Demolition and pipeline contractors cut thick concrete, stone and large steel pipe with a loop of diamond-beaded wire. They need a tracked, self-propelled diamond wire saw that one person can drive to the cut and run by radio from a safe distance. The saw must keep the loop tight as the cut shortens it. Some cuts lie in the open. Others run right beside a wall, and those may go slower.

It works outdoors in spray and slurry. It must drive on and off a trailer with no mains lead, and it also travels by crane. Equipment dealers sell it as a mid-priced machine, without wire, and owners change wear parts with ordinary tools.

The maker is a fabrication shop with a small machining section. It cannot machine a complete welded frame, and this volume will not pay for large forming dies.

| Need | Target or limit |
|---|---|
| Volume | 200 a year |
| Cutting power | 22 kW |
| Supply | 380 V, three phases, neutral and earth; 63 A IEC 60309 plug |
| Wire | 8 to 11 mm, at 22 m/s or more |
| Pull on the loop | 2 kN in the open, 1 kN beside a wall |
| Cut line to wall | 50 mm at most |
| Feed while cutting | controllable at 1 m/h |
| Travel | 5 m/min or more; 15 min without mains |
| Stop | wheels still within 3 s; stop circuit to EN ISO 13849 PL d |
| Length x width x height | 1,400 x 900 x 1,100 mm |
| Mass | 550 kg at most; must hang level from a crane |
| Surroundings | air to 40 °C; switchgear IP54 |

The designer's answer:

**From cutting power to wire pull**

1. *A 500 mm drive wheel at 1,000 rpm.* The torque is 22,000 / 104.7 = 210 Nm. An 8 mm wire runs at about 245 mm radius, so it moves at 104.7 x 0.245 = 25.7 m/s and takes 210 / 0.245 = 857 N. A 400 mm wheel at that speed gives about 20 m/s, which is too slow. Strands of 1,558 and 702 N pass the 857 N over half a turn at a friction of about 0.25. Together they pull the saw forward with 2,260 N, the main load case.

2. *A replaceable rubber groove.* The wheel is a milled aluminium disc. Its rubber liner has a groove 13 mm wide and 9 mm deep, and a steel ring with twelve M10 bolts clamps it.

**Cutting in the open and beside a wall**

3. *Two wheels on one spindle.* The inner wire runs 18 mm left of the middle, so the tracks share its pull almost evenly. The outer wire runs 396 mm right of the middle, the outermost bolt ends at 428 mm and the outer guard at 436 mm, so the cut lies 40 mm inside the saw's edge. A single outer wheel loses: the right track would take (396 + 275) / 550 = 1.22 times the pull, or 2,760 N, and it gives 1,524 N. A head that slides sideways would need a guideway in slurry.

4. *The motor behind, driving by belts.* The motor is 590 mm long behind its shaft shoulder, and the hub faces are 392 mm apart, so it cannot sit between the wheels. Outside the inner wheel it would make the saw over 1,050 mm wide. It therefore lies crosswise 530 mm behind the spindle. Four XPB belts on 170 mm pulleys carry 210 / 0.085 = 2,470 N, or 618 N each. The motor slides 21 mm forward for fitting belts and 33 mm back for tension, pushed by an M12 jack screw.

**A true spindle in a frame that is never bored**

5. *A bolted barrel.* Two 22211 spherical roller bearings sit in a turned barrel, one fixed and one floating. The barrel bolts to a 12 mm head plate that is machined before welding. Near its far end a ring, bored to fit the barrel, bolts to a second plate through 13 mm holes for M10, so it takes up the welding error. Bearing seats cut in the frame would need the boring machine that the shop lacks.

6. *A 42CrMo4 spindle.* At the inner end of the hub's keyway the wire pulls on a 43 mm lever: 2,260 x 43 = 97 Nm. On the 35 mm core inside the keyway that is about 23 MPa. The belts pull with an estimated 4.2 kN, 94 mm beyond the far bearing's middle: 395 Nm, or 24 MPa in the 55 mm seat. The hubs are shrunk on by 0.05 mm, keyed, and locked by dog screws.

**Feeding at a creep and holding still**

7. *A worm drive for each track.* Each side has a 500 W servo motor, a 5:1 planetary head and a 60:1 worm. At a creep the drive gives 1.6 Nm x 300 x 0.34 = 163 Nm, rated at 160. On the track's 105 mm pitch radius both tracks pull 2 x 160 / 0.105 = 3,048 N, against 2,260 N of wire and an estimated 430 N of rolling. The worm locks itself; a more efficient planetary drive would need brakes.

8. *Ordinary running gear.* Rubber tracks 148 mm wide run on cast idlers, rollers and eleven-tooth sprockets. An M16 screw moves each idler through 42 mm to tension the track. A gusset ties each fork to its beam, so that track pull does not twist the fork's back in the beam's 4 mm wall.

**Lifting over the motor**

9. *A bow of 8 x 100 mm S355 bar.* It spans the motor and leads the eye's 4,760 N into the bulkhead and the deck. The eye is rated at 1,000 kg upright and 500 kg at up to 45°. A keyhole in the head plate takes a second chain leg.

**Mains for cutting, batteries for travel**

10. *Four 12 V, 20 Ah batteries.* They give 48 V for travel without mains, and slide out at the rear on a drawer. A loop in their lead lets the drawer come out as far as its plug.

11. *Inverter heat kept out of the sealed cabinet.* The heat sink stands in a welded duct with its own fans. Two filtered fans, 38 mm deep, cool the remaining gear. Fans of 25 mm would leave the cabinet's air at an estimated 51 °C, while the inverter is rated in air of 50 °C; the deeper ones are chosen to move half as much air again. The rear cover is deep enough to keep 18 mm between them and the inverter. The battery leads enter by a membrane grommet and the other outside cables by glands; three of these pass down through sleeves in the deck.

12. *An electrical stop.* Wheels and rotor have 1.3 kg m². A braking torque of 55 Nm stops them in 1.3 x 104.7 / 55 = 2.5 s, and the 7 kJ go into a resistor rated at 10 kJ. A safety relay, independent of the processor, removes the drive after 3 s, or at once when the brake is in.

**Making 200 a year**

- Frame: S235 tube is sawn; plate is laser-cut, with threads and registers finished before welding. Only the lifting eye's thread is cut afterwards.
- Covers, cabinet and battery box: DC01 sheet, laser-cut, folded and powder-coated. No special dies are needed.
- Idlers, sprockets and rollers: sand castings. Idlers and sprockets part in the middle plane and have 3° draft.
- Spindle, barrel, hubs and housings: turned, then milled; the spindle is hardened and ground.
- Liners and roller tyre: pressed and cured rubber.
- Bought: motors, reducers, tracks, belts, pulleys, bearings, seals, batteries, inverter, switchgear and radio set.

**Assembly and service**

1. Weld and paint the chassis. Slide the motor in from the left under the bow.
2. Fit the travel drives, rollers and idlers.
3. Bolt on the battery box, then the cabinet, wired on the bench.
4. Fit barrel, spindle, steady ring, pulleys and warmed hubs, then lay on the belts.
5. Lower the hood, screw in the eye and slide on the belt cover, which has the outer guard welded to it.
6. Push in the battery drawer and close the cabinet.
7. Lever on the tracks, then fit wheels and top roller.

A hatch over the belts also opens above the jack screw. The two intake filters' mats change from outside; the outlet's lies behind the hood. Ordinary tools suffice for wear parts: liners, belts, tracks and the roller's disc with its tyre come off with spanners, hexagon keys and a lever.

**Check against the brief**

| Target | Verdict |
|---|---|
| 200 a year, mid-priced | not costed; parts, labour and moulds must be priced before release |
| 22 kW, given supply | met; 42 A at full load, and 58 A at most on the phase that also feeds the 230 V socket, on a 63 A inlet |
| Wire 8 to 11 mm, 22 m/s | met; 25.7 m/s with 8 mm wire |
| 2 kN in the open | drive met: the left track takes (275 + 18) / 550 = 0.533 of the pull, which allows (1,524 - 269) / 0.533 = 2,355 N even with full ballast; grip missed on wet floors until the ballast has its place, and to be tested on dry ones, since it needs 2,260 / (480 x 9.81) = 0.48 friction |
| 1 kN beside a wall | drive to be tested, as its small margin rests on the estimated rolling: (1,524 - 215) / 1.22 = 1,073 N, or (1,524 - 269) / 1.22 = 1,029 N with full ballast; grip missed on wet floors here too, since the right track takes it all and needs 1.22 x 1,000 / (480 x 9.81 / 2) = 0.52 friction, or 0.45 with full ballast, to be tested once that is in |
| 50 mm to wall | met; 436 - 396 = 40 mm to the outer guard's edge, and 32 mm to the turning bolt ends |
| 1 m/h feed | to be tested, also for keeping the loop tight as the cut shortens it; 7.6 motor turns a minute |
| 5 m/min travel | met, 6.6 m/min |
| 15 min without mains | to be tested; 20 Ah / 28 A is 43 min nominal, less at this high current |
| 3 s stop | missed without the inverter, until the brake is in and tested; 2.5 s calculated with the inverter working, to be tested |
| PL d | relay and radio are rated for it; whole circuit to be validated |
| Size | 1,240 x 806 x 976 mm: length and height met; width to be checked, since the brake must fit into the 94 mm that is left |
| 550 kg | met: about 480 kg as drawn, some 245 kg bought and 235 kg made, against 442 kg specified; the lifting load allows for only 485 kg, so eye and bow must be recalculated with the brake and guards in |
| Hangs level | not shown; on the eye alone it hangs 13° nose down, so it needs two chain legs, whose lengths and sideways balance must be worked out with the brake in |
| 40 °C | to be tested; cabinet air estimated at 40 + 11 / 1.5 = 47 °C, or about 48 °C with the 22 W that the deeper fans add, while the inverter is rated in air of 50 °C |
| IP54 | to be tested; meter, battery gauge, charging socket, isolator, toggle boots, stop button and M16 glands have no such rating yet, and need seals or rated types |
| On and off a trailer | drive climbs (3,048 - 430) / (480 x 9.81) = 0.56, the sine of 34°; grip and tipping to be tested on the buyer's steepest ramp, whose slope must be asked |
| Radio from a safe distance | not shown; the distance must be set and the handset's range tested |

I accept these trade-offs, save where a change is named:

- The outer wheel carries about half the cutting force.
- The guards screen both wheels, which always turn together, towards the rear; fronts and faces stay open for the wire. The wheel that has no wire must get a removable cover. Below the inner guard the bulkhead closes the rear, but the outer guard ends 390 mm above the floor and leaves the lowest 510 - 250 - 390 = -130, or 130 mm, of its wheel open to the rear; its web must reach down to 250 mm, beside the track. The outer guard stays 10 mm clear of a wall 50 mm beyond the cut line. It stands on the belt cover's 2 mm sheet, so whether it holds back a broken wire is to be tested.
- Without a mechanical brake, the stopping time depends on the inverter. The motor needs a spring-applied brake of at least 80 Nm that closes on a stop or a power cut, while the relay removes the drive at once. It stops the wheels in 1.3 x 104.7 / 80 = 1.7 s, which leaves time for it to close. Its place and its release circuit are still to be worked out: at the motor's fan end it needs a longer hood within the 94 mm of width that is left, and the panel must stay in reach.
- The top roller's groove is only 2.5 mm deep and guides the inner wheel's wire lightly; the outer wheel has no such roller. If tests show the wire leaving either wheel, the groove must be deeper and the outer wheel needs a roller.
- On wet floors the saw may need anchoring. As it feeds by driving, it needs removable ballast instead, up to the 550 kg limit and taken off before lifting; that lowers the friction needed to 2,260 / (550 x 9.81) = 0.42, to be tested in slurry. Still to be worked out is where these 70 kg, less the weight of brake and guards, sit, in pieces that one person can lift: they must load both tracks, while the largest free room lies over the left one.

To the buyer: the model that follows doesn't yet have the brake, the ballast, the lower end of the outer guard, the idle wheel's cover or the seals or rated types for IP54. All five must be in before its release.

design.py (build123d, millimetres) builds the pieces and their assembly, and ends with product, the parts list, where each made piece names the folder of its shop programs. Its other words: bodies: what moves as one, the first standing still; joins: how the copies of a body hold; joints: a tree, each at 0 in the pose drawn; stops: copies that meet at the end of a range; couples: gears, screws, belts and cables; followers: pushed along until they touch; cables: drawn only; order: each copy with the way it comes from, and how far; show: about six seconds of the product at work; carries: the load of its use; yearly: how many are made in a year; spec: the ratings, loads, sizes and flows of such a product; drives: what moves each axis; tools: tool points with their payload. Part 1 of 4:

FILE: design.py
"""Tracked diamond wire saw, 22 kW, with two drive wheels on one spindle; as sold, without its wire."""

from functools import cache
from math import acos, atan2, cos, degrees, dist, hypot, pi, radians, sin, sqrt, tan

from build123d import *

# Datum: x runs from the wheel spindle to the rear, y from the middle between the tracks to the right side, z up from the floor.
# Frame plates and covers are dimensioned from this datum; whatever is round has its own axis as z.

# ---- Axes
WHEEL = (0, 510)
MOTOR = (530, 568)
TOP_ROLLER = (32, 881)
IDLER = (67, 140)
SPROCKET = (813, 172)
ROLLER_X, ROLLER_Z = (371, 671), 106
TRACK_Y = 275
WHEEL_TURN, TOP_ROLLER_TURN, SPROCKET_TURN, IDLER_TURN = 154, 33, -10, 8

# ---- Track, 148 x 60 x 37, and running gear
TRACK_W, LINKS = 148, 37
CARCASS, CORD, TREAD, BAR_H, HORN_H = 24, 14, 31, 8, 26
ROLLER_R, ROLLER_W, ROLLER_WAIST = 75, 120, 33
IDLER_R, IDLER_HUB, IDLER_SPOKES = 101, 44, 6
SPROCKET_ROOT, SPROCKET_TIP, TEETH, SPROCKET_HUB = 83, 99, 11, 44
DRAFT = 3
B6205, B22211 = (25, 52, 15), (55, 100, 25)  # bore, outside, width
SEAT_52, SEAT_100 = 51.99, 100.02  # K7; H7, so that the spindle's far bearing can slide
JOURNAL_25, JOURNAL_55, SLIDE_25 = 25.01, 55.02, 24.98  # k5, m5, f6
END_FLOAT, CLIP_PLAY = 0.6, 0.3  # to each side of the spindle's floating bearing, and behind each circlip
SPACER_L, SHAFT_SPACER_L = 20, 35
END_CAP_T, SHOULDER_D = 7, 46
CLIP_D, CLIP_T, CLIP_GROOVE = 23.9, 1.2, 1.3  # DIN 471 for a 25 mm shaft
ROLLER_SEAT = 27  # depth of the outer bearing's seat
FORK_H, FORK_T, FORK_DEPTH, FORK_INSIDE, FORK_PLAY = 100, 5, 30, 50, 0.6
FORK_FRONT, FORK_REAR, FORK_BACK_T = -37, 165, 20  # from the idler's axis
GUSSET_L, GUSSET_AT = 90, (177, 142)  # x of its middle, z of its underside
SLOT_W, TAKE_UP = 25.5, (-10, 32)
YOKE_T, YOKE_H, YOKE_BACK = 8, 82, 123
CLAMP_WASHER = (50, 8)
TENSION_SCREW_L, NUT_16, THIN_NUT_16 = 80, 14.8, 8

# ---- Chassis
BEAM, BEAM_Y, BEAM_Z, BEAM_X = (40, 80, 4), 170, 120, (68, 715)
CROSS, TIE_AT = (50, 40, 3), (580, 110)
FRAME_Y, BEAM_TOP = BEAM_Y + BEAM[0] / 2, BEAM_Z + BEAM[1] / 2
CROSS_TOP = BEAM_TOP + CROSS[1]
PLATE_T, HEAVY_T = 10, 12
HEAD_Y, HEAD_TOP, HEAD_FRONT, HEAD_REAR = 40, 767, -165, 345
STEADY_Y, STEADY_R, STEADY_BORE, STEADY_PCD, STEADY_FLOAT = 170, 104, 140, 170, 13  # the plate clears the barrel, and the ring floats on its bolts
BULKHEAD_X, DECK_Z = 349, 408
DECK_UNDER = DECK_Z - HEAVY_T
JACK, JACK_L = (132, 418), 80  # y and z of the belts' jack screw
MOTOR_SLIDE = (-21, 33)  # forward to lay the belts on, back to take them up by 2 % of their length
DECK_WINDOW, DECK_WINDOW_AT = (150, 300), (537, 10)
DECK_CABLE_HOLES, DECK_SLEEVE = [(x, 200) for x in (664, 632, 600)], (15, 19, 23)
DECK_EARTHS, ANTENNA_AT, RESISTOR, RESISTOR_AT = [(600, -175), (698, 165)], (400, 0), (190, 60, 30), (652, 0)
CABLE_DROPS = (664, 646, 632)  # x at which the deck's three cables come down, behind the motor's bearing boss when it is slid right back
CHOKE, CHOKE_AT, CHOKE_FOOT, CHOKE_HOLES = (160, 68, 100), (-20, 330), (204, 3), (186, 40)  # on the rear bulkhead, in the air that leaves the motor
EYE_AT = (523, -14)
BOW_BAR, BOW_X, BOW_R, BOW_JOGGLE, BOW_KNEE = (8, 100), (350, 726), 60, (16, 20), 481  # the joggle's offset and angle
EYE_PAD, EYE_WASHER = (160, 80), (13, 24, 2.5)
ARM_W, ARM_L, ARM_HEAD, ARM_ANGLE = 40, 250, 94, 45
GUARD_T, GUARD_X, GUARD_Z, GUARD_SLANT, GUARD_W, GUARD_LIP = 4, 294, (390, 675), 196, 123, 30
OUTER_GUARD_W = 81  # from the belt cover: 8 mm past the wheel's bolts, and 10 mm short of a wall 50 mm beyond the cut line

# ---- Travel drive
REDUCER_W, REDUCER_HUB, WORM_OFFSET, REDUCER_PCD, REDUCER_FLANGE, MOTOR_SCREWS = 103, 112, 63, 95, 113, 82
TRAVEL_GLAND = 150
REDUCER_Y = FRAME_Y - PLATE_T - REDUCER_W / 2
HOUSING_D, HOUSING_PILOT, HOUSING_FLANGE = 64, PLATE_T - (REDUCER_HUB - REDUCER_W) / 2, (112, 10)
HOUSING_L = 2 * B6205[2] + SHAFT_SPACER_L - HOUSING_PILOT
SPROCKET_SEAT = TRACK_Y - SPROCKET_HUB / 2 - FRAME_Y  # the shaft is measured from the drive plate's outer face
SHAFT_CLIP = -HOUSING_PILOT - REDUCER_HUB - CLIP_PLAY
SHAFT_THREAD, HEAVY_WASHER = 29, (17, 40, 6)
SHAFT_KEYS = [(-62, 50), (SPROCKET_SEAT + SPROCKET_HUB / 2, 36)]  # middle, length
KEY_8, KEY_12, KEY_14 = (8, 7, 4, 3.3), (12, 8, 5, 3.3), (14, 9, 5.5, 3.8)  # DIN 6885: width, height, depth in shaft, depth in hub

# ---- Drive wheels, measured outward from the hub's flange
WHEEL_Y = (-7, 385)
WHEEL_R, GROOVE_W, GROOVE_DEPTH = 250, 13, 9
DISC_R, DISC_BACK, DISC_FLANGE, DISC_HOLLOW = 240, -12, 0, 170
LINER_SEAT, LINER_W, RING_R, RING_T = 212, 25, 243, 5
WHEEL_EDGE = 0.5  # chamfer on the open edges of disc and ring
LINER_GAP, LINER_BORE = 22, 415  # the liner is stretched on by 2 % and squeezed by 12 %, which holds it against the wire and against flying out
RING_SEAT, LINER_MIDDLE = DISC_FLANGE + LINER_GAP, DISC_FLANGE + LINER_GAP / 2
LIP_R, LIP_INSIDE, LIP_TOP, WEB, BOSS_R, BOSS_TOP = 184, 168, 29, 14, 88, 18
RING_BORE_R = LIP_R + 0.3
RIM_BOLTS, RIM_PCD, RIM_COUNTERBORE = 12, 400, 10
HUB_BOLTS, HUB_PCD, HUB_PILOT, HUB_BORE = 6, 108, 80, 40
HUB_FLANGE, HUB_BOSS, HUB_KEY_L = (136, 14), (70, 20), 50
HUB_BACK = -HUB_FLANGE[1] - HUB_BOSS[1]
SET_SCREW_IN, SHRINK = 10, 0.05  # from the boss's end; the hub is shrunk on, H7/s6
DOG, DOG_HOLE = (5.5, 4, 16), (6, 3.5)  # ISO 4028 M8: the dog's diameter and length, the screw's length; its hole in the spindle

# ---- Spindle and belt
BARREL_D, BARREL_L, BARREL_WAIST, BARREL_SCREWS, BARREL_PCD = 136, 162, 91, 6, 118
BARREL_Y = HEAD_Y + HEAVY_T
CAP_T, CAP_PILOT, SEAL = 10, 16, (55, 72, 8)
SPINDLE_BEARINGS = (HEAD_Y + CAP_PILOT, BARREL_Y + BARREL_L - CAP_PILOT - B22211[2] - END_FLOAT)
PULLEY_Y, PULLEY_GAP, PULLEY_BORE, PULLEY_KEY_L = 230, 8, 48, 45
PULLEY_D, RIBS, RIB_PITCH, RIB_EDGE, RIB_W, RIB_ANGLE = 170, 4, 19, 12.5, 14, 34  # ISO 4183, section SPB
RIB_ABOVE, RIB_BELOW, BELT_H, PULLEY_HOLLOW = 3.5, 14, 13, 128
PULLEY_W = 2 * RIB_EDGE + (RIBS - 1) * RIB_PITCH
PULLEY_MIDDLE = PULLEY_GAP + PULLEY_W / 2  # from the shaft's shoulder
BUSH_D, BUSH_L, BUSH_TAPER, BUSH_SCREW, BUSH_PITCH = 85.7, 45, 4, (12.7, 25.4), 25.4 / 12  # taper bush 2517, with 1/2 inch BSW screws
FOOT_H, FOOT_PITCH, FOOT_SET_BACK, FOOT_HOLE = 160, 254, 108, 14.5  # IEC 60072 frame 160L
FOOT_HALF, FOOT_T = 150, 22
FEET = [(MOTOR[0] + side * FOOT_PITCH / 2, PULLEY_Y - FOOT_SET_BACK - row * FOOT_PITCH) for side in (-1, 1) for row in (0, 1)]

# ---- Top roller
TYRE_D, TOP_DISC_D, TOP_W, TOP_PCD, TOP_COUNTERBORE = 190, 160, 35, 37, 8.5
TYRE_GROOVE = (12, 2.5)
TOP_FLANGE, TOP_PILOT, TOP_BEARINGS = (54, 12), (20, 4), (18, 49)
TOP_HOUSING_D, TOP_HOUSING_END, TOP_HOUSING_FLANGE, TOP_HOUSING_PCD = 64, 36, 8, 79

# ---- Hood and belt cover
SKIN = 2
HOOD_X, HOOD_Y, HOOD_Z, HOOD_CHAMFER = (347, 896), (-370, 226), (392, 744), 38
WINDOW_X, WINDOW_TOP = (722, 867), 716
GRILLE, GRILLE_R, GRILLE_EYE, GRILLE_SLOT, GRILLE_PITCH, GRILLE_RING, GRILLE_DOTS = (523, 568), 122, 29, 15, 31, 143, 15
HOOD_NOTCH = (-178, 21, 28)
HOOD_SCREW_Z, HOOD_FRONT_SCREW, HOOD_SIDE_SCREWS = 402, 85, (704, 680)
HOOD_EARTH, SHAFT_ROOM, HOOD_PLAY = (700, 480), 36, 3  # room round the motor's shaft, and round the cabinet's cover
VENT, VENT_PITCH = (63, 10), (68, 13)
COVER_END, COVER_REAR, COVER_BOTTOM, COVER_TOP, COVER_FRONT = 355, 662, 335, 662, -160
HATCH, HATCH_AT, HATCH_LAP = (110, 240), (270, 202), 18  # over the middle of the belts and the jack screw
COVER_LINE = [(COVER_REAR, COVER_BOTTOM), (COVER_REAR, COVER_TOP), (-100, COVER_TOP), (COVER_FRONT, 600), (COVER_FRONT, 400), (-128, COVER_BOTTOM)]
LUG, LUG_HOLE = (24, 30, 6), 14
LUGS = [((COVER_FRONT + SKIN + LUG_HOLE, 500), 0), ((175, COVER_TOP - SKIN - LUG_HOLE), -90)]  # screw and turn

# ---- Battery box
BOX_T, BOX_X, BOX_Y, BOX_Z, BOX_FLANGE = 3, (BEAM_X[1], 883), 186, (276, 466), 212
BOX_LIP, BOX_SCREWS = 20, [(y, z) for y in (-130, 130) for z in (320, 372)]
BOX_LUGS = [*[((side * (BOX_Y + LUG_HOLE), 420), 90 - 90 * side) for side in (-1, 1)], *[((side * 45, BOX_Z[0] - LUG_HOLE), -90) for side in (-1, 1)]]
BATTERY, BATTERY_PLAY = (77, 181, 167), 1
POSTS, POST_POCKET, POST_H = (22, 76.5), (30, 24, 18), 12  # from a battery's middle
TOP_PAD, HOOD_PAD, CLAMP_RISE = (80, 40, 10), (140, 24, 6), 8  # felt, squeezed by a fifth, and foam, by a third
GLIDE, GLIDE_Z = (150, 20, 2), 400  # it only just touches the batteries
HANDLE, HANDLE_Z = (10, 120, 45, 15), 365  # rod, span, reach and bend radius
PACK_PLUG, PACK_PLUG_AT = (50, 21, 10), (807, -132)
DRAWER_NOTCH = (30, 15, 5)  # width, depth and corner radius

# ---- Switch cabinet, IP54, whose left wall is the panel
CABINET_X, CABINET_Y, CABINET_SCREWS = (730, BOX_X[1]), 216, [(x, 201) for x in (750, 860)]
WALL = CABINET_X[0] + SKIN
DOOR_Y, DOOR_Z, DOOR_STEP, DOOR_LAP = (-262, 192), (484, 710), (-199, 546), 18  # the opening in its back
DOOR_T, GASKET_T, GASKET_GAP, GASKET_HOLE, DOOR_STANDOFF = 3, 6, 4, 6, 7.1
PAN_X, PAN_Y, PAN_Z = 983, (-130, 182), (DOOR_Z[0] - SKIN, 668)
FILTER, FILTER_HOLE, INTAKES, OUTLET_AT = (148, 7, 16), 125, (-49, 101), (806, 662)  # size, height outside and depth inside
FAN, FAN_HOLES, FAN_SEAT, FAN_BOSS = (120, 38), 105, 14, 12  # it sits in the filter's frame, on four corner bosses
FLAP_FRAME, FLAP_SCREWS, FLAP_PIN = (76, 140, 14), (62, 124), (64, 19)
STOP_BUTTON = (165, 693)
GLANDS = {"left travel": (152, 722), "right travel": (120, 722), "antenna": (64, 722), "earth": (-206, 440), "resistor": (-206, 402)}
MOTOR_GLAND, CHOKE_GLAND = (-158, 714), (-231, 422)
GLAND_16, GLAND_20, GLAND_25 = (16, 19, 21.2, 25, 10), (20, 24, 26.5, 28, 14.5), (25, 29, 32, 30, 18.5)  # thread, flats, dome, length, bore
INVERTER, INVERTER_AT, INVERTER_HOLES = (300, 175, 119), (36, 573), (285, 120)  # its depth on the cabinet's side of the flange
SINK, SINK_BASE, SINK_FAN, SINK_PLENUM, SINK_PLAY = (262, 140, 61), 6, (60, 38), 10, 1  # its heat sink and fans, on the duct's side
SINK_GAPS, SINK_GAP, SINK_PITCH = 23, 4.5, 6
DUCT_INLET, DUCT_OUTLET, DUCT_STEP, DUCT_LAP = 50, (478, 588), 194, 10  # width in the front wall, z in the right wall, y of its step under the outlet filter, the gasket's land
LINK_CARD, LINK_CARD_AT = (30, 16, 24), (880, 640)
RAIL_AT, RAIL_L, RAIL_HOLES, RAIL_POST = (-175, 605), 206, (570, 676), 85
RAIL_UNITS = {"relay": (686, 36), "main": (641, 54), "socket": (596, 36), "battery": (569, 18), "contactor": (533, 54)}  # height and width
CHARGER, CHARGER_AT = (140, 80, 50), (-188, 622)
EARTH_BAR, EARTH_AT, CABINET_EARTH = (84, 12, 14), (-135, 532), (-188, 535)
TERMINAL_T, TERMINAL_L, TERMINAL_BARREL = 1.1, 17, 6.7  # DIN 46234 6-10
FLOOR_HOLE, GROMMET = (860, -168), (12, 20, 25)
RACK_TOP, RACK_Y, RACK_REAR, RACK_FLANGE, RACK_SCREWS = 667, (-106, 190), 879, 706, [(y, 698) for y in (-80, -20, 110, 170)]
DRIVER, DRIVER_AT = (123, 83, 25), (800, 138)
RECEIVER, RECEIVER_AT = (110, 50, 30), (795, 64)
RELAY, RELAY_AT, FUSE, FUSE_AT = (84, 36, 48), (836, 14), (52, 26, 30), (765, 14)
BOARD, BOARD_AT, STANDOFF_D, STANDOFF_L = (110, 90, 1.6), (805, -55), 4.2, 10
BOARD_SCREWS = [(x, y) for x in (-50, 50) for y in (-40, 40)] + [(0, 0)]
PLUGS = {"supply": (-36, 35), "battery coil": (-22, 35), "right driver": (-6, 35), "left driver": (13, 35), "stop": (32, 35), "inverter": (-42, 14), "receiver": (-42, -12),
         "gauge": (-35, -35), "meter": (-22, -35), "upper toggle": (2, -35), "lower toggle": (16, -35), "line coil": (34, -35)}  # from the board's middle

# ---- Panel
PANEL_Y, PANEL_TOP, PANEL_STEP, INLET_Y, PANEL_BOTTOM = -315, 738, 526, -250, 386
PANEL_STUDS = [(x, 369) for x in (765, 850)]
METER, METER_AT = (72, 40, 26), (805, 709)
GAUGE, GAUGE_AT = (44, 22, 16), (764, 670)
CHARGE_AT, CHARGE_SCREWS = (764, 628), 40
TOGGLES_AT = [(831, 668), (831, 627)]
SOCKET_AT, SOCKET_SCREWS = (765, 567), 38
ISOLATOR_AT, ISOLATOR_SCREWS = (834, 566), 48
INLET_AT, INLET_SCREWS, INLET_PINS = (795, 465), 80, 24
HANDSET, HANDSET_AT, HANDSET_TURN = (84, 200, 46), (767, -60), -10

CLEAR = {3: 3.4, 4: 4.5, 5: 5.5, 6: 6.6, 8: 9, 10: 11, 12: 13.5, 16: 17.5}  # ISO 273, medium
PITCH = {3: 0.5, 4: 0.7, 5: 0.8, 6: 1, 8: 1.25, 10: 1.5, 12: 1.75, 14: 2, 16: 2}
CLINCH = {3: (4.2, 6.3, 1.5), 4: (5.4, 7.9, 2), 5: (6.4, 8.7, 2), 6: (8.7, 11, 4)}  # self-clinching nuts: hole, body, height
CENTRE_HOLE = 6
EDGE_BREAK = 0.3  # on the cut edges of plates and covers that a hand meets
NEAR, FAR, UP, DOWN, REAR, FRONT = (0, -1, 0), (0, 1, 0), (0, 0, 1), (0, 0, -1), (1, 0, 0), (-1, 0, 0)
SIDES = (-1, 1)
ON_BASE = (Align.CENTER, Align.CENTER, Align.MIN)
HANGING = (Align.CENTER, Align.CENTER, Align.MAX)


# ---------------------------------------------------------------- Drawing aids

def at(x, y, z, way=UP, turn=0):
    """A place whose z axis points that way."""
    return Location(Plane((x, y, z), x_dir=(0, way[0], 0) if way[0] else (1, 0, 0), z_dir=way)) * Rot(0, 0, turn)


def across(axis, y, side=-1, turn=0):
    """A place on a crosswise axis (x, z), facing the left side (-1) or the right; turns are as seen from the left."""
    return at(axis[0], y, axis[1], (0, side, 0), -side * turn)


def polar(r, angle):
    return r * cos(radians(angle)), r * sin(radians(angle))


def bolt_circle(d, count, start=0):
    return [polar(d / 2, start + 360 * k / count) for k in range(count)]


def corners(w, h, centre=(0, 0)):
    return [(centre[0] + i * w / 2, centre[1] + j * h / 2) for i in SIDES for j in SIDES]


def flange_screws(size, centre, turn=0):
    return [(centre[0] + x, centre[1] + y) for x, y in bolt_circle(size[0] - 12, 2, turn)]


def outline(points, plane=Plane.XY):
    """A polygon; a corner (x, y, r) is rounded."""
    with BuildSketch(plane) as sketch:
        Polygon(*[p[:2] for p in points], align=None)
        for x, y, r in [p for p in points if len(p) == 3]:
            fillet(sketch.vertices().sort_by_distance((x, y, 0))[0], r)
    return sketch.sketch


def half_section(points):
    """The half section (r, z) of a round piece."""
    return outline(points, Plane.XZ)


def stepped(start, steps, edge=0.5, inside=False):
    """The contour (r, z) of diameters (d, up to z), with each outer corner chamfered; for a bore it runs back."""
    points, sign = [], -1 if inside else 1
    for k, (d, end) in enumerate(steps):
        r, begin = d / 2, steps[k - 1][1] if k else start
        lead, trail = (not 0 <= j < len(steps) or sign * (d - steps[j][0]) > 3 * edge for j in (k - 1, k + 1))
        points += [(r - sign * edge, begin), (r, begin + edge)] if lead else [(r, begin)]
        points += [(r, end - edge), (r - sign * edge, end)] if trail else [(r, end)]
    return points[::sign]


def turned(start, steps, bore=None, edge=0.5):
    """The half section of a stepped shaft or sleeve."""
    return half_section(stepped(start, steps, edge) + (stepped(start, bore, edge, True) if bore else [(0, steps[-1][1]), (0, start)]))


def bent(points, t, plane, radius=None):
    """The section of a sheet that lies to the left of a line, with one inside radius at all its bends."""
    radius = radius or t
    ways = [(Vector(b) - Vector(a)).normalized() for a, b in zip(points, points[1:])]
    left = [Vector(-w.Y, w.X) for w in ways]
    line, other = [], []
    for p, a, b in zip(points, left[:1] + left, left + left[-1:]):
        q, turn = Vector(p) + (a + b) * (t / (1 + a.dot(b))), a.cross(b).Z
        line.append((*p, radius + t * (turn > 0)) if turn else p)
        other.append((q.X, q.Y, radius + t * (turn < 0)) if turn else (q.X, q.Y))
    return outline(line + other[::-1], plane)


def side_plane(y):
    """Upright and lengthwise at y; its normal points to the left side."""
    return Plane.XZ.offset(-y)


def tangents(wheels):
    """For a band round wheels (x, y, r), anticlockwise: the angles at which it meets and leaves each."""
    leave = [atan2(b[1] - a[1], b[0] - a[0]) - acos((a[2] - b[2]) / dist(a[:2], b[:2])) for a, b in zip(wheels, wheels[1:] + wheels[:1])]
    return [(leave[k - 1], leave[k - 1] + (leave[k] - leave[k - 1]) % (2 * pi)) for k in range(len(wheels))]


def on_wheel(wheel, angle, further=0):
    """A plane across a band: x points out of the loop, y across it, z against its run."""
    x, y, r = wheel
    out, run = Vector(cos(angle), sin(angle)), Vector(-sin(angle), cos(angle))
    return Plane(Vector(x, y) + out * r + run * further, x_dir=out, z_dir=-run)


def free_run(wheels, k):
    a, b = wheels[k], wheels[(k + 1) % len(wheels)]
    return sqrt(dist(a[:2], b[:2]) ** 2 - (a[2] - b[2]) ** 2)


def band(section, wheels):
    """An endless band of that section (outward, across)."""
    with BuildPart() as loop:
        for k, (wheel, (meets, leaves)) in enumerate(zip(wheels, tangents(wheels))):
            revolve(outline(section, on_wheel(wheel, meets)), Axis((*wheel[:2], 0), UP), degrees(leaves - meets))
            extrude(outline(section, on_wheel(wheel, leaves)), free_run(wheels, k), dir=-on_wheel(wheel, leaves).z_dir)
    return loop.part


def shaft_keyway(key, d, middle, length):
    """The room for a round-ended key in a shaft along z, on its +x side."""
    with BuildPart() as room:
        with BuildSketch(Plane.YZ.offset(d / 2 - key[2])):
            with Locations((0, middle)):
                SlotOverall(length, key[0], rotation=90)
        extrude(amount=key[1])
    return room.part


def hub_keyway(key, d):
    """The room that a broach cuts through a hub along z, on its +x side."""
    with BuildPart() as room:
        Box(d / 2 + key[3], key[0], 300, align=(Align.MIN, Align.CENTER, Align.CENTER))
    return room.part


def centre_hole():
    """DIN 332, down from z = 0."""
    with BuildPart() as room:
        Cone(0, CENTRE_HOLE / 2, CENTRE_HOLE / 2 / tan(radians(30)), align=HANGING)
    return room.part


def tapped(d, depth):
    """A blind tapped hole down from z = 0, with the tap drill's run-on and point."""
    core = (d - PITCH[d]) / 2
    floor = depth + 3 * PITCH[d]
    with BuildPart() as room:
        revolve(half_section([(0, 0), (d / 2, 0), (d / 2, -depth), (core, -depth), (core, -floor), (0, -floor - core / tan(radians(59)))]))
    return room.part


# ---------------------------------------------------------------- Chassis

def box_tube(section, length):
    w, h, wall = section
    with BuildPart() as tube:
        with BuildSketch():
            RectangleRounded(w, h, 2 * wall)
            RectangleRounded(w - 2 * wall, h - 2 * wall, wall, mode=Mode.SUBTRACT)
        extrude(amount=length)
    return tube.part


BEAM_L, CROSS_L, TIE_L, SPINE_L = BEAM_X[1] - BEAM_X[0], 2 * FRAME_Y, 2 * BEAM_Y - BEAM[0], BULKHEAD_X - BEAM_X[0] - CROSS[0]
AXLE_HOLES = [(ROLLER_Z - BEAM_Z, x - BEAM_X[0]) for x in ROLLER_X]


def make_track_beam():
    with BuildPart() as beam:
        add(box_tube(BEAM, BEAM_L))
        with BuildSketch(Plane.YZ):
            with Locations(*AXLE_HOLES):
                Circle(B6205[0] / 2)
        extrude(amount=BEAM[0], both=True, mode=Mode.SUBTRACT)
    return beam.part


def make_cross_member():
    return box_tube(CROSS, CROSS_L)


def make_rear_tie():
    return box_tube(CROSS, TIE_L)


def make_spine():
    return box_tube(CROSS, SPINE_L)


HEAD_HOLES = [(-29, 742), (193, 273)]
DRIVE_HOLES = [(735, 255), (860, 255)]  # they hold the plate for boring
STEADY_HOLES, RING_HOLD_DOWNS = bolt_circle(STEADY_PCD, 6, 15), bolt_circle(STEADY_PCD, 3, 45)
BARREL_HOLES = [(WHEEL[0] + x, WHEEL[1] + z) for x, z in bolt_circle(BARREL_PCD, BARREL_SCREWS)]


def make_head_plate():
    notch = (BEAM_X[0], BEAM_X[0] + CROSS[0])
    with BuildPart() as plate:
        with BuildSketch():
            add(outline([(-63, 179, 3), (notch[0], 179), (notch[0], CROSS_TOP), (notch[1], CROSS_TOP), (notch[1], BEAM_TOP), (BULKHEAD_X, BEAM_TOP),
                         (BULKHEAD_X, HOOD_Z[0] - 8), (HEAD_REAR, HOOD_Z[0] - 4), (HEAD_REAR, HEAD_TOP, 35), (-105, HEAD_TOP, 20), (HEAD_FRONT, 705, 20), (HEAD_FRONT, 396, 20)]))
            with Locations((307, 733)):  # keyhole for a lifting chain
                Circle(20, mode=Mode.SUBTRACT)
                Polygon(polar(20, -20), polar(20, 200), (-8.5, -35), (8.5, -35), align=None, mode=Mode.SUBTRACT)
            with Locations((307, 701)):
                Circle(9, mode=Mode.SUBTRACT)
            with Locations(*HEAD_HOLES):
                Circle(6, mode=Mode.SUBTRACT)
        extrude(amount=HEAVY_T)
        with Locations(WHEEL):
            Hole(B22211[1] / 2)
        with Locations(*BARREL_HOLES):
            Hole(CLEAR[8] / 2)
        with Locations(*[hole for hole, _ in LUGS]):
            Hole(CLEAR[6] / 2)
    return plate.part


def make_steady_plate():
    foot, top = BEAM_X[0] + CROSS[0] + 12, WHEEL[1] + STEADY_R
    with BuildPart() as plate:
        with BuildSketch():
            add(outline([(foot, BEAM_TOP), (BULKHEAD_X, BEAM_TOP), (BULKHEAD_X, HOOD_Z[0] - 8), (40, top, 80), (-STEADY_R, top, 80), (-STEADY_R, 465, 60), (foot, 220)]))
            add(outline([(170, 215, 12), (310, 215, 12), (310, 345, 12), (105, 455, 12), (30, 380, 12)]), mode=Mode.SUBTRACT)
        extrude(amount=PLATE_T)
        with Locations(WHEEL):
            Hole(STEADY_BORE / 2)
            with Locations(*STEADY_HOLES):
                Hole(10 / 2)
    return plate.part


def make_steady_ring():  # it finds its place on the barrel, and is then bolted to the plate
    with BuildPart() as steady:
        Cylinder(STEADY_R - 2, PLATE_T, align=ON_BASE)
        Hole(BARREL_D / 2)
        with Locations(*STEADY_HOLES):
            Hole(STEADY_FLOAT / 2)
        with Locations(*RING_HOLD_DOWNS):  # they hold it for boring
            Hole(4)
    return steady.part


def make_bulkhead():
    y, z = JACK
    with BuildPart() as plate:
        extrude(outline([(-FRAME_Y, BEAM_TOP), (FRAME_Y, BEAM_TOP), (FRAME_Y, DECK_Z), (y + 20, DECK_Z), (y + 20, z + 18, 8), (y - 20, z + 18, 8),
                         (y - 20, DECK_Z), (-FRAME_Y, DECK_Z)]), PLATE_T, dir=UP)
        with BuildSketch():  # an ear gives the hood's screw its edge distance
            with Locations((HOOD_FRONT_SCREW, DECK_Z)):
                RectangleRounded(24, 16, 5)
        extrude(amount=PLATE_T)
        with Locations(JACK):
            Hole(12 / 2)
        with Locations((HOOD_FRONT_SCREW, HOOD_SCREW_Z)):
            Hole(6 / 2)
    return plate.part


CHOKE_SCREWS = corners(*CHOKE_HOLES, CHOKE_AT)


def make_rear_bulkhead():
    half = FRAME_Y - PLATE_T
    with BuildPart() as plate:
        extrude(outline([(-half, DECK_UNDER - 100), (half, DECK_UNDER - 100), (half, DECK_UNDER), (-half, DECK_UNDER)]), PLATE_T, dir=UP)
        with Locations(*BOX_SCREWS):
            Hole(8 / 2)
        with Locations(*CHOKE_SCREWS):
            Hole(6 / 2)
    return plate.part


DECK_EDGE, EDGE_TAP = HOOD_Y[1] - SKIN, 14
RESISTOR_SCREWS = flange_screws(RESISTOR, RESISTOR_AT, 90)


def make_deck():
    front = BULKHEAD_X + PLATE_T
    with BuildPart() as plate:
        with BuildSketch():
            add(outline([(front, -FRAME_Y), (BEAM_X[1], -FRAME_Y), (BEAM_X[1], DECK_EDGE, 5), (front, DECK_EDGE, 5)]))
            with Locations(DECK_WINDOW_AT):
                RectangleRounded(*DECK_WINDOW, 25, mode=Mode.SUBTRACT)
            with Locations(*[(x + sum(MOTOR_SLIDE) / 2, y) for x, y in FEET]):  # close slots, which keep the motor square to a quarter of a degree as it slides
                SlotCenterToCenter(MOTOR_SLIDE[1] - MOTOR_SLIDE[0], FOOT_HOLE, mode=Mode.SUBTRACT)
            with Locations(*DECK_CABLE_HOLES):
                Circle(DECK_SLEEVE[1] / 2, mode=Mode.SUBTRACT)
        extrude(amount=HEAVY_T)
        with Locations(*DECK_EARTHS):
            Hole(6 / 2)
        with Locations(*RESISTOR_SCREWS):
            Hole(4 / 2)
        with Locations(*[at(x, DECK_EDGE, HOOD_SCREW_Z - DECK_UNDER, FAR) for x in HOOD_SIDE_SCREWS]):
            add(tapped(6, EDGE_TAP), mode=Mode.SUBTRACT)
    return plate.part


BOW_TOP, BOW_FOOT = HOOD_Z[1] - SKIN - HEAVY_T, BOW_X[1] - BOW_JOGGLE[0]
BOW_LINE = [(BOW_FOOT, DECK_Z), (BOW_FOOT, BOW_KNEE), (BOW_X[1], BOW_KNEE + BOW_JOGGLE[0] / tan(radians(BOW_JOGGLE[1]))), (BOW_X[1], BOW_TOP), (BOW_X[0], BOW_TOP), (BOW_X[0], DECK_Z)]


def make_lifting_bow():  # it spans the motor's whole slide, and leads the eye's load into the chassis
    t, w = BOW_BAR
    with BuildPart() as bow:
        extrude(bent(BOW_LINE, t, side_plane(EYE_AT[1]), BOW_R), w / 2, both=True)
        with Locations((*EYE_AT, BOW_TOP)):
            Hole(12 / 2, t)
    return bow.part


def make_eye_pad():
    with BuildPart() as pad:
        with BuildSketch():
            RectangleRounded(*EYE_PAD, 10)
        extrude(amount=HEAVY_T)
        Hole(12 / 2)
    return pad.part


REDUCER_HOLES = bolt_circle(REDUCER_PCD, 4, 45)


def make_drive_plate():
    end, post = BEAM_X[1], BEAM_X[1] - 40
    with BuildPart() as plate:
        extrude(outline([(end, BEAM_TOP - BEAM[1]), (740, BEAM_TOP - BEAM[1]), (770, 108, 20), (878, 108, 60), (878, BOX_Z[0], 5), (end, BOX_Z[0]),
                         (end, DECK_UNDER), (post, DECK_UNDER), (post, BEAM_TOP), (end, BEAM_TOP)]), PLATE_T, dir=UP)
        with Locations(*DRIVE_HOLES):
            Hole(4)
        with Locations(SPROCKET):
            Hole(HOUSING_D / 2)
            with Locations(*REDUCER_HOLES):
                Hole(CLEAR[8] / 2)
    return plate.part


def make_roller_arm():
    with BuildPart() as arm:
        with BuildSketch() as shape:
            Circle(ARM_HEAD / 2 + 2)
            Rectangle(ARM_L, ARM_W, align=(Align.MAX, Align.CENTER))
            fillet(shape.vertices().filter_by(lambda v: abs(abs(v.Y) - ARM_W / 2) < 0.01), 6)
            Circle(TOP_HOUSING_D / 2 + 0.25, mode=Mode.SUBTRACT)
        extrude(amount=HEAVY_T)
        with Locations(*bolt_circle(TOP_HOUSING_PCD, 4, 45)):
            Hole(6 / 2)
    return arm.part


def wheel_guard(width):
    """A web that stands out behind a wheel, with a lip folded over each of its two faces."""
    foot, knee = (GUARD_X, GUARD_Z[0]), (GUARD_X, GUARD_Z[1])
    slant = Vector(polar(1, 135))
    tip = Vector(knee) + slant * GUARD_SLANT
    gap = GUARD_LIP * tan(radians(22.5)) + 1
    lip = [(0, 2 * GUARD_T), (0, 0), (GUARD_LIP, 0)]
    with BuildPart() as guard:
        extrude(bent([foot, knee, (tip.X, tip.Y)], GUARD_T, Plane.XY), width - 2 * GUARD_T, dir=UP)
        for start, run, length in ((Vector(foot), Vector(0, 1), GUARD_Z[1] - GUARD_Z[0] - gap), (Vector(knee) + slant * gap, slant, GUARD_SLANT - gap)):
            section = Plane(start + Vector(0, 0, width), x_dir=(-run.Y, run.X, 0), z_dir=-run)
            extrude(bent([(0, 2 * GUARD_T + 1), *lip[1:]], GUARD_T, section), length, dir=run)
        fillet(guard.edges().filter_by(Axis.Z).sort_by_distance(tip + Vector(*polar(GUARD_LIP, 225), width))[0], 12)
    return guard.part


def make_wheel_guard():  # it stands off the head plate
    return wheel_guard(GUARD_W)


def make_outer_guard():  # its lip lies on the belt cover's end, and is welded there
    return wheel_guard(OUTER_GUARD_W)


def make_fork_channel():
    web, half = FORK_INSIDE + FORK_T, FORK_H / 2
    with BuildPart() as channel:
        extrude(bent([(half, web - FORK_DEPTH), (half, web), (-half, web), (-half, web - FORK_DEPTH)], FORK_T, Plane.YZ.offset(FORK_FRONT)), FORK_REAR - FORK_FRONT, dir=REAR)
        with BuildSketch():
            with Locations((TAKE_UP[1] - 50, 0)):
                SlotCenterToCenter(100, SLOT_W)
        extrude(amount=web, mode=Mode.SUBTRACT)
    return channel.part


def make_fork_back():
    inner, outer = FRAME_Y - TRACK_Y, FORK_INSIDE + FORK_T + 2
    with BuildPart() as plate:
        extrude(outline([(inner, -FORK_H / 2 - 2), (outer, -FORK_H / 2 - 2, 8), (outer, FORK_H / 2 + 2, 8), (inner, FORK_H / 2 + 2)]), FORK_BACK_T, dir=UP)
        Hole(16 / 2)
    return plate.part


def make_fork_gusset():  # it ties the inner channel to the track beam, so that the track's pull doesn't twist the fork's back in the beam's wall
    with BuildPart() as gusset:
        with BuildSketch():
            Rectangle(GUSSET_L, TRACK_Y - FRAME_Y - FORK_INSIDE - FORK_T - FORK_PLAY, align=(Align.CENTER, Align.MIN))
        extrude(amount=PLATE_T)
    return gusset.part


AXLE_COLLAR = TRACK_Y - ROLLER_W / 2 - FRAME_Y
AXLE_SEAT = AXLE_COLLAR + ROLLER_W - ROLLER_SEAT
AXLE_CLIP = AXLE_SEAT + B6205[2] + CLIP_PLAY
AXLE_END_Z = AXLE_CLIP + 4


def make_stub_axle():
    d = SLIDE_25
    with BuildPart() as axle:
        revolve(turned(-BEAM[0], [(B6205[0] - 0.2, 0), (33, AXLE_COLLAR), (d, AXLE_CLIP), (CLIP_D, AXLE_CLIP + CLIP_GROOVE), (d, AXLE_END_Z)]))
        with Locations((0, 0, AXLE_END_Z)):
            add(centre_hole(), mode=Mode.SUBTRACT)
    return axle.part


# ---------------------------------------------------------------- Running gear

def roller_shape(stock=0):
    """The roller's half section; end faces and treads are cast with stock, and turned."""
    half, r = ROLLER_W / 2, ROLLER_R + stock
    top, lean = half + stock, stock / 2
    tread = [(r - 0.5, top, 2), (r, half - 16 + stock / 7, 2)] if stock else [(r - 1.5, top), (r, top - 1.5), (r, half - 16)]
    end = [(ROLLER_WAIST - lean, top), (ROLLER_WAIST + 3, half - 6, 3), (ROLLER_R - 10, half - 6, 3), (ROLLER_R - 7 + lean, top), *tread, (ROLLER_WAIST, half - 22, 8)]
    return [(0, -top), *[(r, -z, *radius) for r, z, *radius in end], *end[::-1], (0, top)]


def make_track_roller():
    half, seat = ROLLER_W / 2, SEAT_52
    with BuildPart() as roller:
        revolve(half_section(roller_shape()))
        revolve(half_section([(0, -half), (0, half), *stepped(-half, [(seat, B6205[2] - half), (SHOULDER_D, half - ROLLER_SEAT), (seat, half)], inside=True)]), mode=Mode.SUBTRACT)
    return roller.part


def spoked_wheel(hub, rim, spokes, turn=0):
    """A casting parted in its middle plane: hub (radius, width), rim (inner and outer radius, width), spokes (count, width, thickness)."""
    (hub_r, hub_w), (inner, outer, rim_w), (count, w, t) = hub, rim, spokes
    lean = tan(radians(DRAFT)) / 2
    upper = [(outer - lean * rim_w, rim_w / 2, 2), (inner + lean * rim_w, rim_w / 2, 1), (inner + lean * t, t / 2, 2), (hub_r - lean * t, t / 2, 4), (hub_r - lean * hub_w, hub_w / 2), (0, hub_w / 2)]
    with BuildSketch() as windows:
        Circle(inner - 3)
        Circle(hub_r + 5, mode=Mode.SUBTRACT)
        with PolarLocations(0, count, turn):
            Rectangle(outer, w, align=(Align.MIN, Align.CENTER), mode=Mode.SUBTRACT)
        fillet(windows.vertices(), 6)
    with BuildPart() as wheel:
        revolve(half_section([(outer, 0), *upper, *[(r, -z, *radius) for r, z, *radius in upper[::-1]]]))
        for window in windows.faces():
            for way in (UP, DOWN):
                extrude(window, t / 2 + 0.5, dir=way, taper=-DRAFT, mode=Mode.SUBTRACT)
    return wheel.part


def idler_casting(stock=0):
    return spoked_wheel((37, IDLER_HUB + 2 * stock), (IDLER_R - 13, IDLER_R, 24), (IDLER_SPOKES, 16, 17))


def make_idler():
    half, seat = IDLER_HUB / 2, SEAT_52
    with BuildPart() as idler:
        add(idler_casting())
        revolve(half_section([(0, -half), (0, half), *stepped(-half, [(seat, B6205[2] - half), (SHOULDER_D, half - B6205[2]), (seat, half)], inside=True)]), mode=Mode.SUBTRACT)
    return idler.part


def sprocket_casting(stock=0):
    width = 22
    with BuildPart() as tooth:
        extrude(outline([(SPROCKET_ROOT - 6, -15), (SPROCKET_TIP, -7, 4), (SPROCKET_TIP, 7, 4), (SPROCKET_ROOT - 6, 15)]), width / 2 - 2, both=True, taper=DRAFT)
    with BuildPart() as sprocket:
        add(spoked_wheel((25, SPROCKET_HUB + 2 * stock), (SPROCKET_ROOT - 12, SPROCKET_ROOT, width), (4, 22, 15), 5))
        with PolarLocations(0, TEETH, 180 / TEETH):
            add(tooth.part)
    return sprocket.part


def make_sprocket():
    half = SPROCKET_HUB / 2
    with BuildPart() as sprocket:
        add(sprocket_casting())
        revolve(half_section([(0, -half), (0, half), *stepped(-half, [(B6205[0], half)], inside=True)]), mode=Mode.SUBTRACT)
        add(hub_keyway(KEY_8, B6205[0]), mode=Mode.SUBTRACT)
    return sprocket.part


AXLE_END, AXLE_TAP = FORK_INSIDE + FORK_PLAY + FORK_T + 0.6, 26  # the washers seat on the axle, and leave it free to slide


def make_idler_axle():
    collar = IDLER_HUB / 2 - B6205[2]
    with BuildPart() as axle:
        revolve(turned(-AXLE_END, [(SLIDE_25, -collar), (32, collar), (SLIDE_25, AXLE_END)]))
        with Locations(at(0, 0, AXLE_END), at(0, 0, -AXLE_END, DOWN)):
            add(tapped(12, AXLE_TAP), mode=Mode.SUBTRACT)
    return axle.part


def sleeve(length):
    with BuildPart() as spacer:
        revolve(turned(0, [(32, length)], [(B6205[0] + 0.2, length)]))
    return spacer.part


def make_spacer():
    return sleeve(SPACER_L)


def make_shaft_spacer():
    return sleeve(SHAFT_SPACER_L)


def make_yoke_cheek():
    with BuildPart() as cheek:
        with BuildSketch():
            add(outline([(-24, -YOKE_H / 2, 6), (YOKE_BACK - 4, -YOKE_H / 2), (YOKE_BACK - 4, YOKE_H / 2), (-24, YOKE_H / 2, 6)]))
            with Locations((SLIDE_25 / 2 - SLOT_W / 2 - 25, 0)):
                SlotCenterToCenter(50, SLOT_W, mode=Mode.SUBTRACT)
        extrude(amount=YOKE_T)
    return cheek.part


def make_yoke_back():
    with BuildPart() as back:
        Box(2 * (FORK_INSIDE - YOKE_T), YOKE_H, YOKE_T, align=ON_BASE)
    return back.part


def make_clamp_washer():
    d, t = CLAMP_WASHER
    with BuildPart() as washer:
        revolve(half_section([(CLEAR[12] / 2, 0), (d / 2, 0), (d / 2, t - 1.5), (d / 2 - 1.5, t), (13.5, t), (CLEAR[12] / 2, t - 13.5 + CLEAR[12] / 2)]))  # for ISO 10642 M12
    return washer.part


SHAFT_NUT = SPROCKET_SEAT + SPROCKET_HUB


def make_sprocket_shaft():
    d = SLIDE_25
    with BuildPart() as shaft:
        revolve(turned(SHAFT_CLIP - 5, [(d, SHAFT_CLIP - CLIP_GROOVE), (CLIP_D, SHAFT_CLIP), (d, HOUSING_L), (32, SPROCKET_SEAT), (d, SHAFT_NUT - 2),
                                        (13, SHAFT_NUT + 2), (16, SHAFT_NUT + SHAFT_THREAD)]))
        for middle, length in SHAFT_KEYS:
            add(shaft_keyway(KEY_8, B6205[0], middle, length), mode=Mode.SUBTRACT)
        with Locations(at(0, 0, SHAFT_CLIP - 5, DOWN), at(0, 0, SHAFT_NUT + SHAFT_THREAD)):
            add(centre_hole(), mode=Mode.SUBTRACT)
    return shaft.part


def make_sprocket_housing():
    seat, width = SEAT_52, B6205[2]
    with BuildPart() as housing:
        revolve(turned(-HOUSING_PILOT, [(HOUSING_D - 0.04, 0), HOUSING_FLANGE, (HOUSING_D, HOUSING_L)],
                       [(seat, width - HOUSING_PILOT), (SHOULDER_D, HOUSING_L - width), (seat, HOUSING_L)]))
        with Locations(*REDUCER_HOLES):
            Hole(CLEAR[8] / 2)
    return housing.part


TRACK_WHEELS = [(*SPROCKET, SPROCKET_ROOT + BAR_H), (*IDLER, IDLER_R + BAR_H), (ROLLER_X[1], ROLLER_Z, ROLLER_R)]


def track_links(offset=0):
    """Where each link lies on the inside of the track; one sits in the sprocket's first gap."""
    angles = tangents(TRACK_WHEELS)
    arcs = [(leaves - meets) * (wheel[2] + CORD) for wheel, (meets, leaves) in zip(TRACK_WHEELS, angles)]
    length = sum(arcs) + sum(free_run(TRACK_WHEELS, k) for k in range(3))
    first = (radians(SPROCKET_TURN) - angles[0][0]) % (2 * pi) * (TRACK_WHEELS[0][2] + CORD)
    for link in range(LINKS):
        s = (first + (link + offset) * length / LINKS) % length
        for k, (wheel, (meets, _)) in enumerate(zip(TRACK_WHEELS, angles)):
            if 0 <= s < arcs[k] + free_run(TRACK_WHEELS, k):
                plane = on_wheel(wheel, meets + min(s, arcs[k]) / (wheel[2] + CORD), max(s - arcs[k], 0))
                yield Location(Plane(plane.origin, x_dir=plane.z_dir, z_dir=plane.x_dir))
            s -= arcs[k] + free_run(TRACK_WHEELS, k)


def frustum(base, base_z, top, top_z):
    with BuildPart() as block:
        loft([outline(base, Plane.XY.offset(base_z)), outline(top, Plane.XY.offset(top_z))], ruled=True)
    return block.part


def oblong(x, y0, y1):
    return [(-x, y0), (x, y0), (x, y1), (-x, y1)]


def make_track():
    half = TRACK_W / 2
    lug = frustum([(-12, -73), (12, -73), (13, -50), (26, -41), (22, -20), (6, -22), (-2, -2), (-25, -7), (-14, -40)], 7,
                  [(-6, -70), (6, -70), (6, -45), (18, -37), (16, -28), (2, -31), (-7, -11), (-16, -13), (-6, -39)], TREAD)
    horn = frustum(oblong(14, 13.5, 34), 1, oblong(5, 15, 23), -HORN_H)
    bar = frustum(oblong(12.5, -16, 16), 1, oblong(8, -16, 16), -BAR_H)
    pocket = frustum(oblong(14, -13, 13), -2, oblong(11, -13, 13), 10)
    links = list(track_links())
    with BuildPart() as track:
        add(band([(0, -half), (15, -half), (CARCASS, -44), (CARCASS, 44), (15, half), (0, half)], TRACK_WHEELS))
        add([link * pocket for link in track_links(0.5)], mode=Mode.SUBTRACT)
        add([link * Rot(0, 0, turn) * block for link in links for turn in (0, 180) for block in (lug, horn)] + [link * bar for link in links])
    return track.part


REDUCER = "worm gearbox reducer NMRV 063, 60:1, oil-filled, self-locking, 25 mm hollow shaft"
TRAVEL_MOTOR = "brushless servo gear motor 48 V 500 W, 3000 rpm, 5:1 planetary head, 2500-line encoder"

def make_reducer_case():
    half, worm = REDUCER_W / 2, Plane.YZ.shift_origin((0, WORM_OFFSET, 0))
    with BuildPart() as case:
        extrude(outline([(-72, -72, 8), (72, -72, 8), (72, 102, 8), (-72, 102, 8)]), half - 6, both=True)
        with Locations(*[(0, y, 0) for y in (-72, 102)]):  # cooling ribs
            with Locations(*[(0, 0, z) for z in (-24, -8, 8, 24)]):
                Box(110, 12, 10, mode=Mode.SUBTRACT)
        Cylinder(56, REDUCER_W)
        with BuildSketch(worm.offset(-72)):
            Circle(36)
        extrude(amount=72 - REDUCER_FLANGE)
        with BuildSketch(worm.offset(-REDUCER_FLANGE)):
            RectangleRounded(100, 100, 8)
        extrude(amount=12)
        Cylinder(58, 50, mode=Mode.SUBTRACT)
        Cylinder(16.55, REDUCER_W, mode=Mode.SUBTRACT)
        with Locations(Location(worm)):
            Cylinder(22, 90, mode=Mode.SUBTRACT)
            with Locations((0, 0, 62)):
                Cylinder(12.55, 200, align=HANGING, mode=Mode.SUBTRACT)
            with Locations((0, 0, -REDUCER_FLANGE)):
                Cylinder(30, 4, align=ON_BASE, mode=Mode.SUBTRACT)
                with Locations(*corners(MOTOR_SCREWS, MOTOR_SCREWS)):
                    Cylinder(3, 12, align=ON_BASE, mode=Mode.SUBTRACT)
        with Locations(*[(x, y, side * half) for x, y in REDUCER_HOLES for side in SIDES]):
            Cylinder(4, 28, mode=Mode.SUBTRACT)
    return case.part


def make_worm():
    with BuildPart() as worm:
        revolve(turned(-100, [(25, -44.8), (30, 44.8), (25, 60)]))
        with Locations((0, 0, -100)):
            Cylinder(7, 28, align=ON_BASE, mode=Mode.SUBTRACT)
            with Locations((5, 0, 0)):
                Box(8.6, 5, 28, align=ON_BASE, mode=Mode.SUBTRACT)
    return worm.part


def make_worm_wheel():
    half = REDUCER_HUB / 2
    with BuildPart() as wheel:
        revolve(turned(-half, [(33, -24.8), (44, -12), (95, 12), (44, 24.8), (33, half)], [(B6205[0] + 0.02, half)]))
        add(hub_keyway(KEY_8, B6205[0]), mode=Mode.SUBTRACT)
    return wheel.part


def make_travel_stator():
    with BuildPart() as motor:
        with BuildSketch():
            RectangleRounded(100, 100, 8)
        extrude(amount=8)
        revolve(turned(-3, [(59.9, 4), (86, 58), (98, 190), (90, 210)]))
        revolve(half_section([(0, -3), (7.55, -3), (7.55, 70), (26, 70), (26, 180), (7.55, 180), (7.55, 196), (0, 196)]), mode=Mode.SUBTRACT)
        with Locations(*corners(MOTOR_SCREWS, MOTOR_SCREWS)):
            Hole(CLEAR[6] / 2)
        with Locations(at(0, 44, TRAVEL_GLAND, FAR)):
            Cylinder(9, 18, align=ON_BASE)
    return motor.part


def make_travel_rotor():
    with BuildPart() as rotor:
        revolve(turned(-39, [(14, -8), (15, 70.2), (50, 179.8), (15, 194)], edge=0.3))
        with Locations((5, 0, -38)):
            Box(8, 5, 22, align=ON_BASE)
    return rotor.part


# ---------------------------------------------------------------- Saw head

SPINDLE_ENDS = (WHEEL_Y[0] - BOSS_TOP, WHEEL_Y[1] + BOSS_TOP)
HUB_KEYWAYS = [(SPINDLE_ENDS[0], 2 * HUB_KEY_L), (SPINDLE_ENDS[1], 2 * HUB_KEY_L)]
PULLEY_KEYWAY = (PULLEY_Y + PULLEY_MIDDLE, PULLEY_KEY_L)
SPINDLE_STEPS = [(HUB_BORE + SHRINK, WHEEL_Y[0] - HUB_BACK), (JOURNAL_55, SPINDLE_BEARINGS[0] + B22211[2]), (64, SPINDLE_BEARINGS[1]),
                 (JOURNAL_55, PULLEY_Y), (PULLEY_BORE, WHEEL_Y[1] + HUB_BACK), (HUB_BORE + SHRINK, SPINDLE_ENDS[1])]
HUB_SCREW_Z = HUB_BACK + SET_SCREW_IN
DOG_HOLES = [((0, side * HUB_BORE / 2, y + end * HUB_SCREW_Z), (0, side, 0)) for y, end in zip(WHEEL_Y, SIDES) for side in SIDES]


def make_spindle():
    with BuildPart() as spindle:
        revolve(turned(SPINDLE_ENDS[0], SPINDLE_STEPS, edge=1))
        for middle, length in HUB_KEYWAYS:
            add(shaft_keyway(KEY_12, HUB_BORE, middle, length), mode=Mode.SUBTRACT)
        add(shaft_keyway(KEY_14, PULLEY_BORE, *PULLEY_KEYWAY), mode=Mode.SUBTRACT)
        r, depth = DOG_HOLE[0] / 2, DOG_HOLE[1]
        with Locations(*[at(*place, way) for place, way in DOG_HOLES]):  # two dogs in each end lock the hub on
            Cylinder(r, 2 * depth, mode=Mode.SUBTRACT)
            with Locations((0, 0, -depth)):
                Cone(0, r, r / tan(radians(59)), align=HANGING, mode=Mode.SUBTRACT)
        with Locations(at(0, 0, SPINDLE_ENDS[0], DOWN), at(0, 0, SPINDLE_ENDS[1])):
            add(centre_hole(), mode=Mode.SUBTRACT)
    return spindle.part


BARREL_TAP = 18
BARREL_SHOULDERS = (SPINDLE_BEARINGS[0] + B22211[2] + 0.1 - BARREL_Y, SPINDLE_BEARINGS[1] - END_FLOAT - BARREL_Y)
CAP_HOLES = bolt_circle(BARREL_PCD, BARREL_SCREWS)


def make_barrel():
    with BuildPart() as barrel:
        revolve(turned(0, [(BARREL_D - 0.1, BARREL_L)], [(SEAT_100, BARREL_SHOULDERS[0]), (BARREL_WAIST, BARREL_SHOULDERS[1]), (SEAT_100, BARREL_L)], edge=1))
        with Locations(at(0, 0, BARREL_L), at(0, 0, 0, DOWN)):
            with Locations(*CAP_HOLES):
                add(tapped(8, BARREL_TAP), mode=Mode.SUBTRACT)
    return barrel.part


def make_bearing_cap():
    with BuildPart() as cap:
        revolve(turned(-CAP_PILOT, [(B22211[1] - 0.08, 0), (BARREL_D - 0.1, CAP_T)], [(90, -4), (SEAL[0] + 2, CAP_T - SEAL[2]), (SEAL[1], CAP_T)]))
        with Locations(*CAP_HOLES):
            Hole(CLEAR[8] / 2)
    return cap.part


PULLEY = "V-pulley SPB 170, 4 grooves, with taper bush 2517 bored 48 and its screws"
RIB_Z = [PULLEY_GAP + RIB_EDGE + k * RIB_PITCH for k in range(RIBS)]
BUSH_CONE = [(BUSH_D / 2 - BUSH_L * tan(radians(BUSH_TAPER)), PULLEY_MIDDLE - BUSH_L / 2), (BUSH_D / 2, PULLEY_MIDDLE + BUSH_L / 2)]  # the bush lies under the middle of the belts
BUSH_SCREWS = [(0, side * (BUSH_D / 2 - 1), BUSH_CONE[1][1]) for side in SIDES]


def rib_half_width(above):
    return RIB_W / 2 + above * tan(radians(RIB_ANGLE / 2))


def make_pulley():
    r, rim, hollow, end = PULLEY_D / 2, PULLEY_D / 2 + RIB_ABOVE, PULLEY_HOLLOW / 2, PULLEY_GAP + PULLEY_W
    with BuildPart() as pulley:
        revolve(half_section([(hollow, PULLEY_GAP), (rim, PULLEY_GAP), (rim, end), (hollow, end), (hollow, BUSH_CONE[1][1]), *BUSH_CONE[::-1], (hollow, BUSH_CONE[0][1])]))
        for z in RIB_Z:
            groove = [(r + h, z + side * rib_half_width(h)) for h, side in ((-RIB_BELOW, -1), (RIB_ABOVE, -1), (RIB_ABOVE, 1), (-RIB_BELOW, 1))]
            revolve(half_section(groove), mode=Mode.SUBTRACT)
        with Locations(*BUSH_SCREWS):
            Hole(BUSH_SCREW[0] / 2, BUSH_SCREW[1])
    return pulley.part


def make_taper_bush():
    with BuildPart() as bush:
        revolve(half_section([*BUSH_CONE, *[(PULLEY_BORE / 2, z) for _, z in BUSH_CONE[::-1]]]))
        add(hub_keyway(KEY_14, PULLEY_BORE), mode=Mode.SUBTRACT)
        Box(BUSH_D, 2, 2 * PULLEY_W, align=(Align.MAX, Align.CENTER, Align.MIN), mode=Mode.SUBTRACT)  # its slit
        with Locations(*BUSH_SCREWS):
            Hole(BUSH_SCREW[0] / 2, BUSH_SCREW[1])
    return bush.part


def make_bush_screw():
    return socket_screw([*shank(*BUSH_SCREW), (BUSH_SCREW[0] / 2, 0)], 6.35, 0, 8)


def make_belt():
    under = RIB_ABOVE - BELT_H
    section = [(h, side * rib_half_width(h)) for h, side in ((RIB_ABOVE, 1), (under, 1), (under, -1), (RIB_ABOVE, -1))]
    return band(section, [(*WHEEL, PULLEY_D / 2), (*MOTOR, PULLEY_D / 2)])


HUB_HOLES, JACKING_HOLES, RIM_HOLES = bolt_circle(HUB_PCD, HUB_BOLTS, 30), bolt_circle(HUB_PCD, 2), bolt_circle(RIM_PCD, RIM_BOLTS)
DISC_EDGES = [(DISC_HOLLOW, DISC_BACK), (DISC_R, DISC_BACK), (DISC_R, DISC_FLANGE), (BOSS_R, BOSS_TOP), (HUB_PILOT / 2, BOSS_TOP)]


def make_wheel_hub():
    with BuildPart() as hub:
        revolve(turned(HUB_BACK, [(HUB_BOSS[0], -HUB_FLANGE[1]), (HUB_FLANGE[0], 0), (HUB_PILOT - 0.1, BOSS_TOP)], [(HUB_BORE, BOSS_TOP)]))
        with Locations(*HUB_HOLES):
            Hole(10 / 2)
        add(hub_keyway(KEY_12, HUB_BORE), mode=Mode.SUBTRACT)
        with Locations(*[at(0, 0, HUB_SCREW_Z, way) for way in (REAR, FAR, NEAR)]):  # a set screw on the key, and a dog to each side of it
            Cylinder(8 / 2, HUB_BOSS[0] / 2, align=ON_BASE, mode=Mode.SUBTRACT)
    return hub.part


def make_wheel_disc():
    pilot = HUB_PILOT / 2
    with BuildPart() as disc:
        revolve(half_section([(pilot + 1, 0), (DISC_HOLLOW, 0), (DISC_HOLLOW, DISC_BACK), (DISC_R, DISC_BACK), (DISC_R, DISC_FLANGE), (LINER_SEAT, DISC_FLANGE),
                              (LINER_SEAT, RING_SEAT - 1), (LINER_SEAT - 1, RING_SEAT), (LIP_R, RING_SEAT), (LIP_R, LIP_TOP - 1), (LIP_R - 1, LIP_TOP),
                              (LIP_INSIDE + 3, LIP_TOP), (LIP_INSIDE, LIP_TOP - 3), (LIP_INSIDE, WEB), (BOSS_R, WEB), (BOSS_R, BOSS_TOP), (pilot, BOSS_TOP), (pilot, 1)]))
        chamfer([edge for edge in disc.edges().filter_by(GeomType.CIRCLE) if (round(edge.radius), round(edge.arc_center.Z)) in DISC_EDGES], WHEEL_EDGE)
        with Locations(*HUB_HOLES):
            Hole(CLEAR[10] / 2)
        with Locations(*JACKING_HOLES):  # short bolts keep these threads clean; long ones push the wheel off its pilot
            Hole(8 / 2)
        with Locations(*[at(x, y, DISC_BACK, DOWN) for x, y in RIM_HOLES]):
            CounterBoreHole(CLEAR[10] / 2, 9, RIM_COUNTERBORE)
    return disc.part


def grooved_rim(seat, rim, width, groove, depth, edge):
    """The half section of a rubber rim with a round-bottomed groove, about its middle plane."""
    with BuildSketch(Plane.XZ) as rubber:
        add(outline([(seat, -width / 2), (rim, -width / 2, edge), (rim, width / 2, edge), (seat, width / 2)]))
        with Locations((rim - depth + groove, 0)):
            SlotOverall(2 * groove, groove, mode=Mode.SUBTRACT)
    return rubber.sketch


def make_wheel_liner():
    with BuildPart() as liner:
        revolve(grooved_rim(LINER_BORE / 2, WHEEL_R, LINER_W, GROOVE_W, GROOVE_DEPTH, 3))
    return liner.part


def rim_ring_blank():
    with BuildPart() as ring:
        with BuildSketch():
            Circle(RING_R)
            Circle(RING_BORE_R, mode=Mode.SUBTRACT)
        extrude(amount=RING_T)
        with Locations(*RIM_HOLES):
            Hole(CLEAR[10] / 2)
    return ring.part
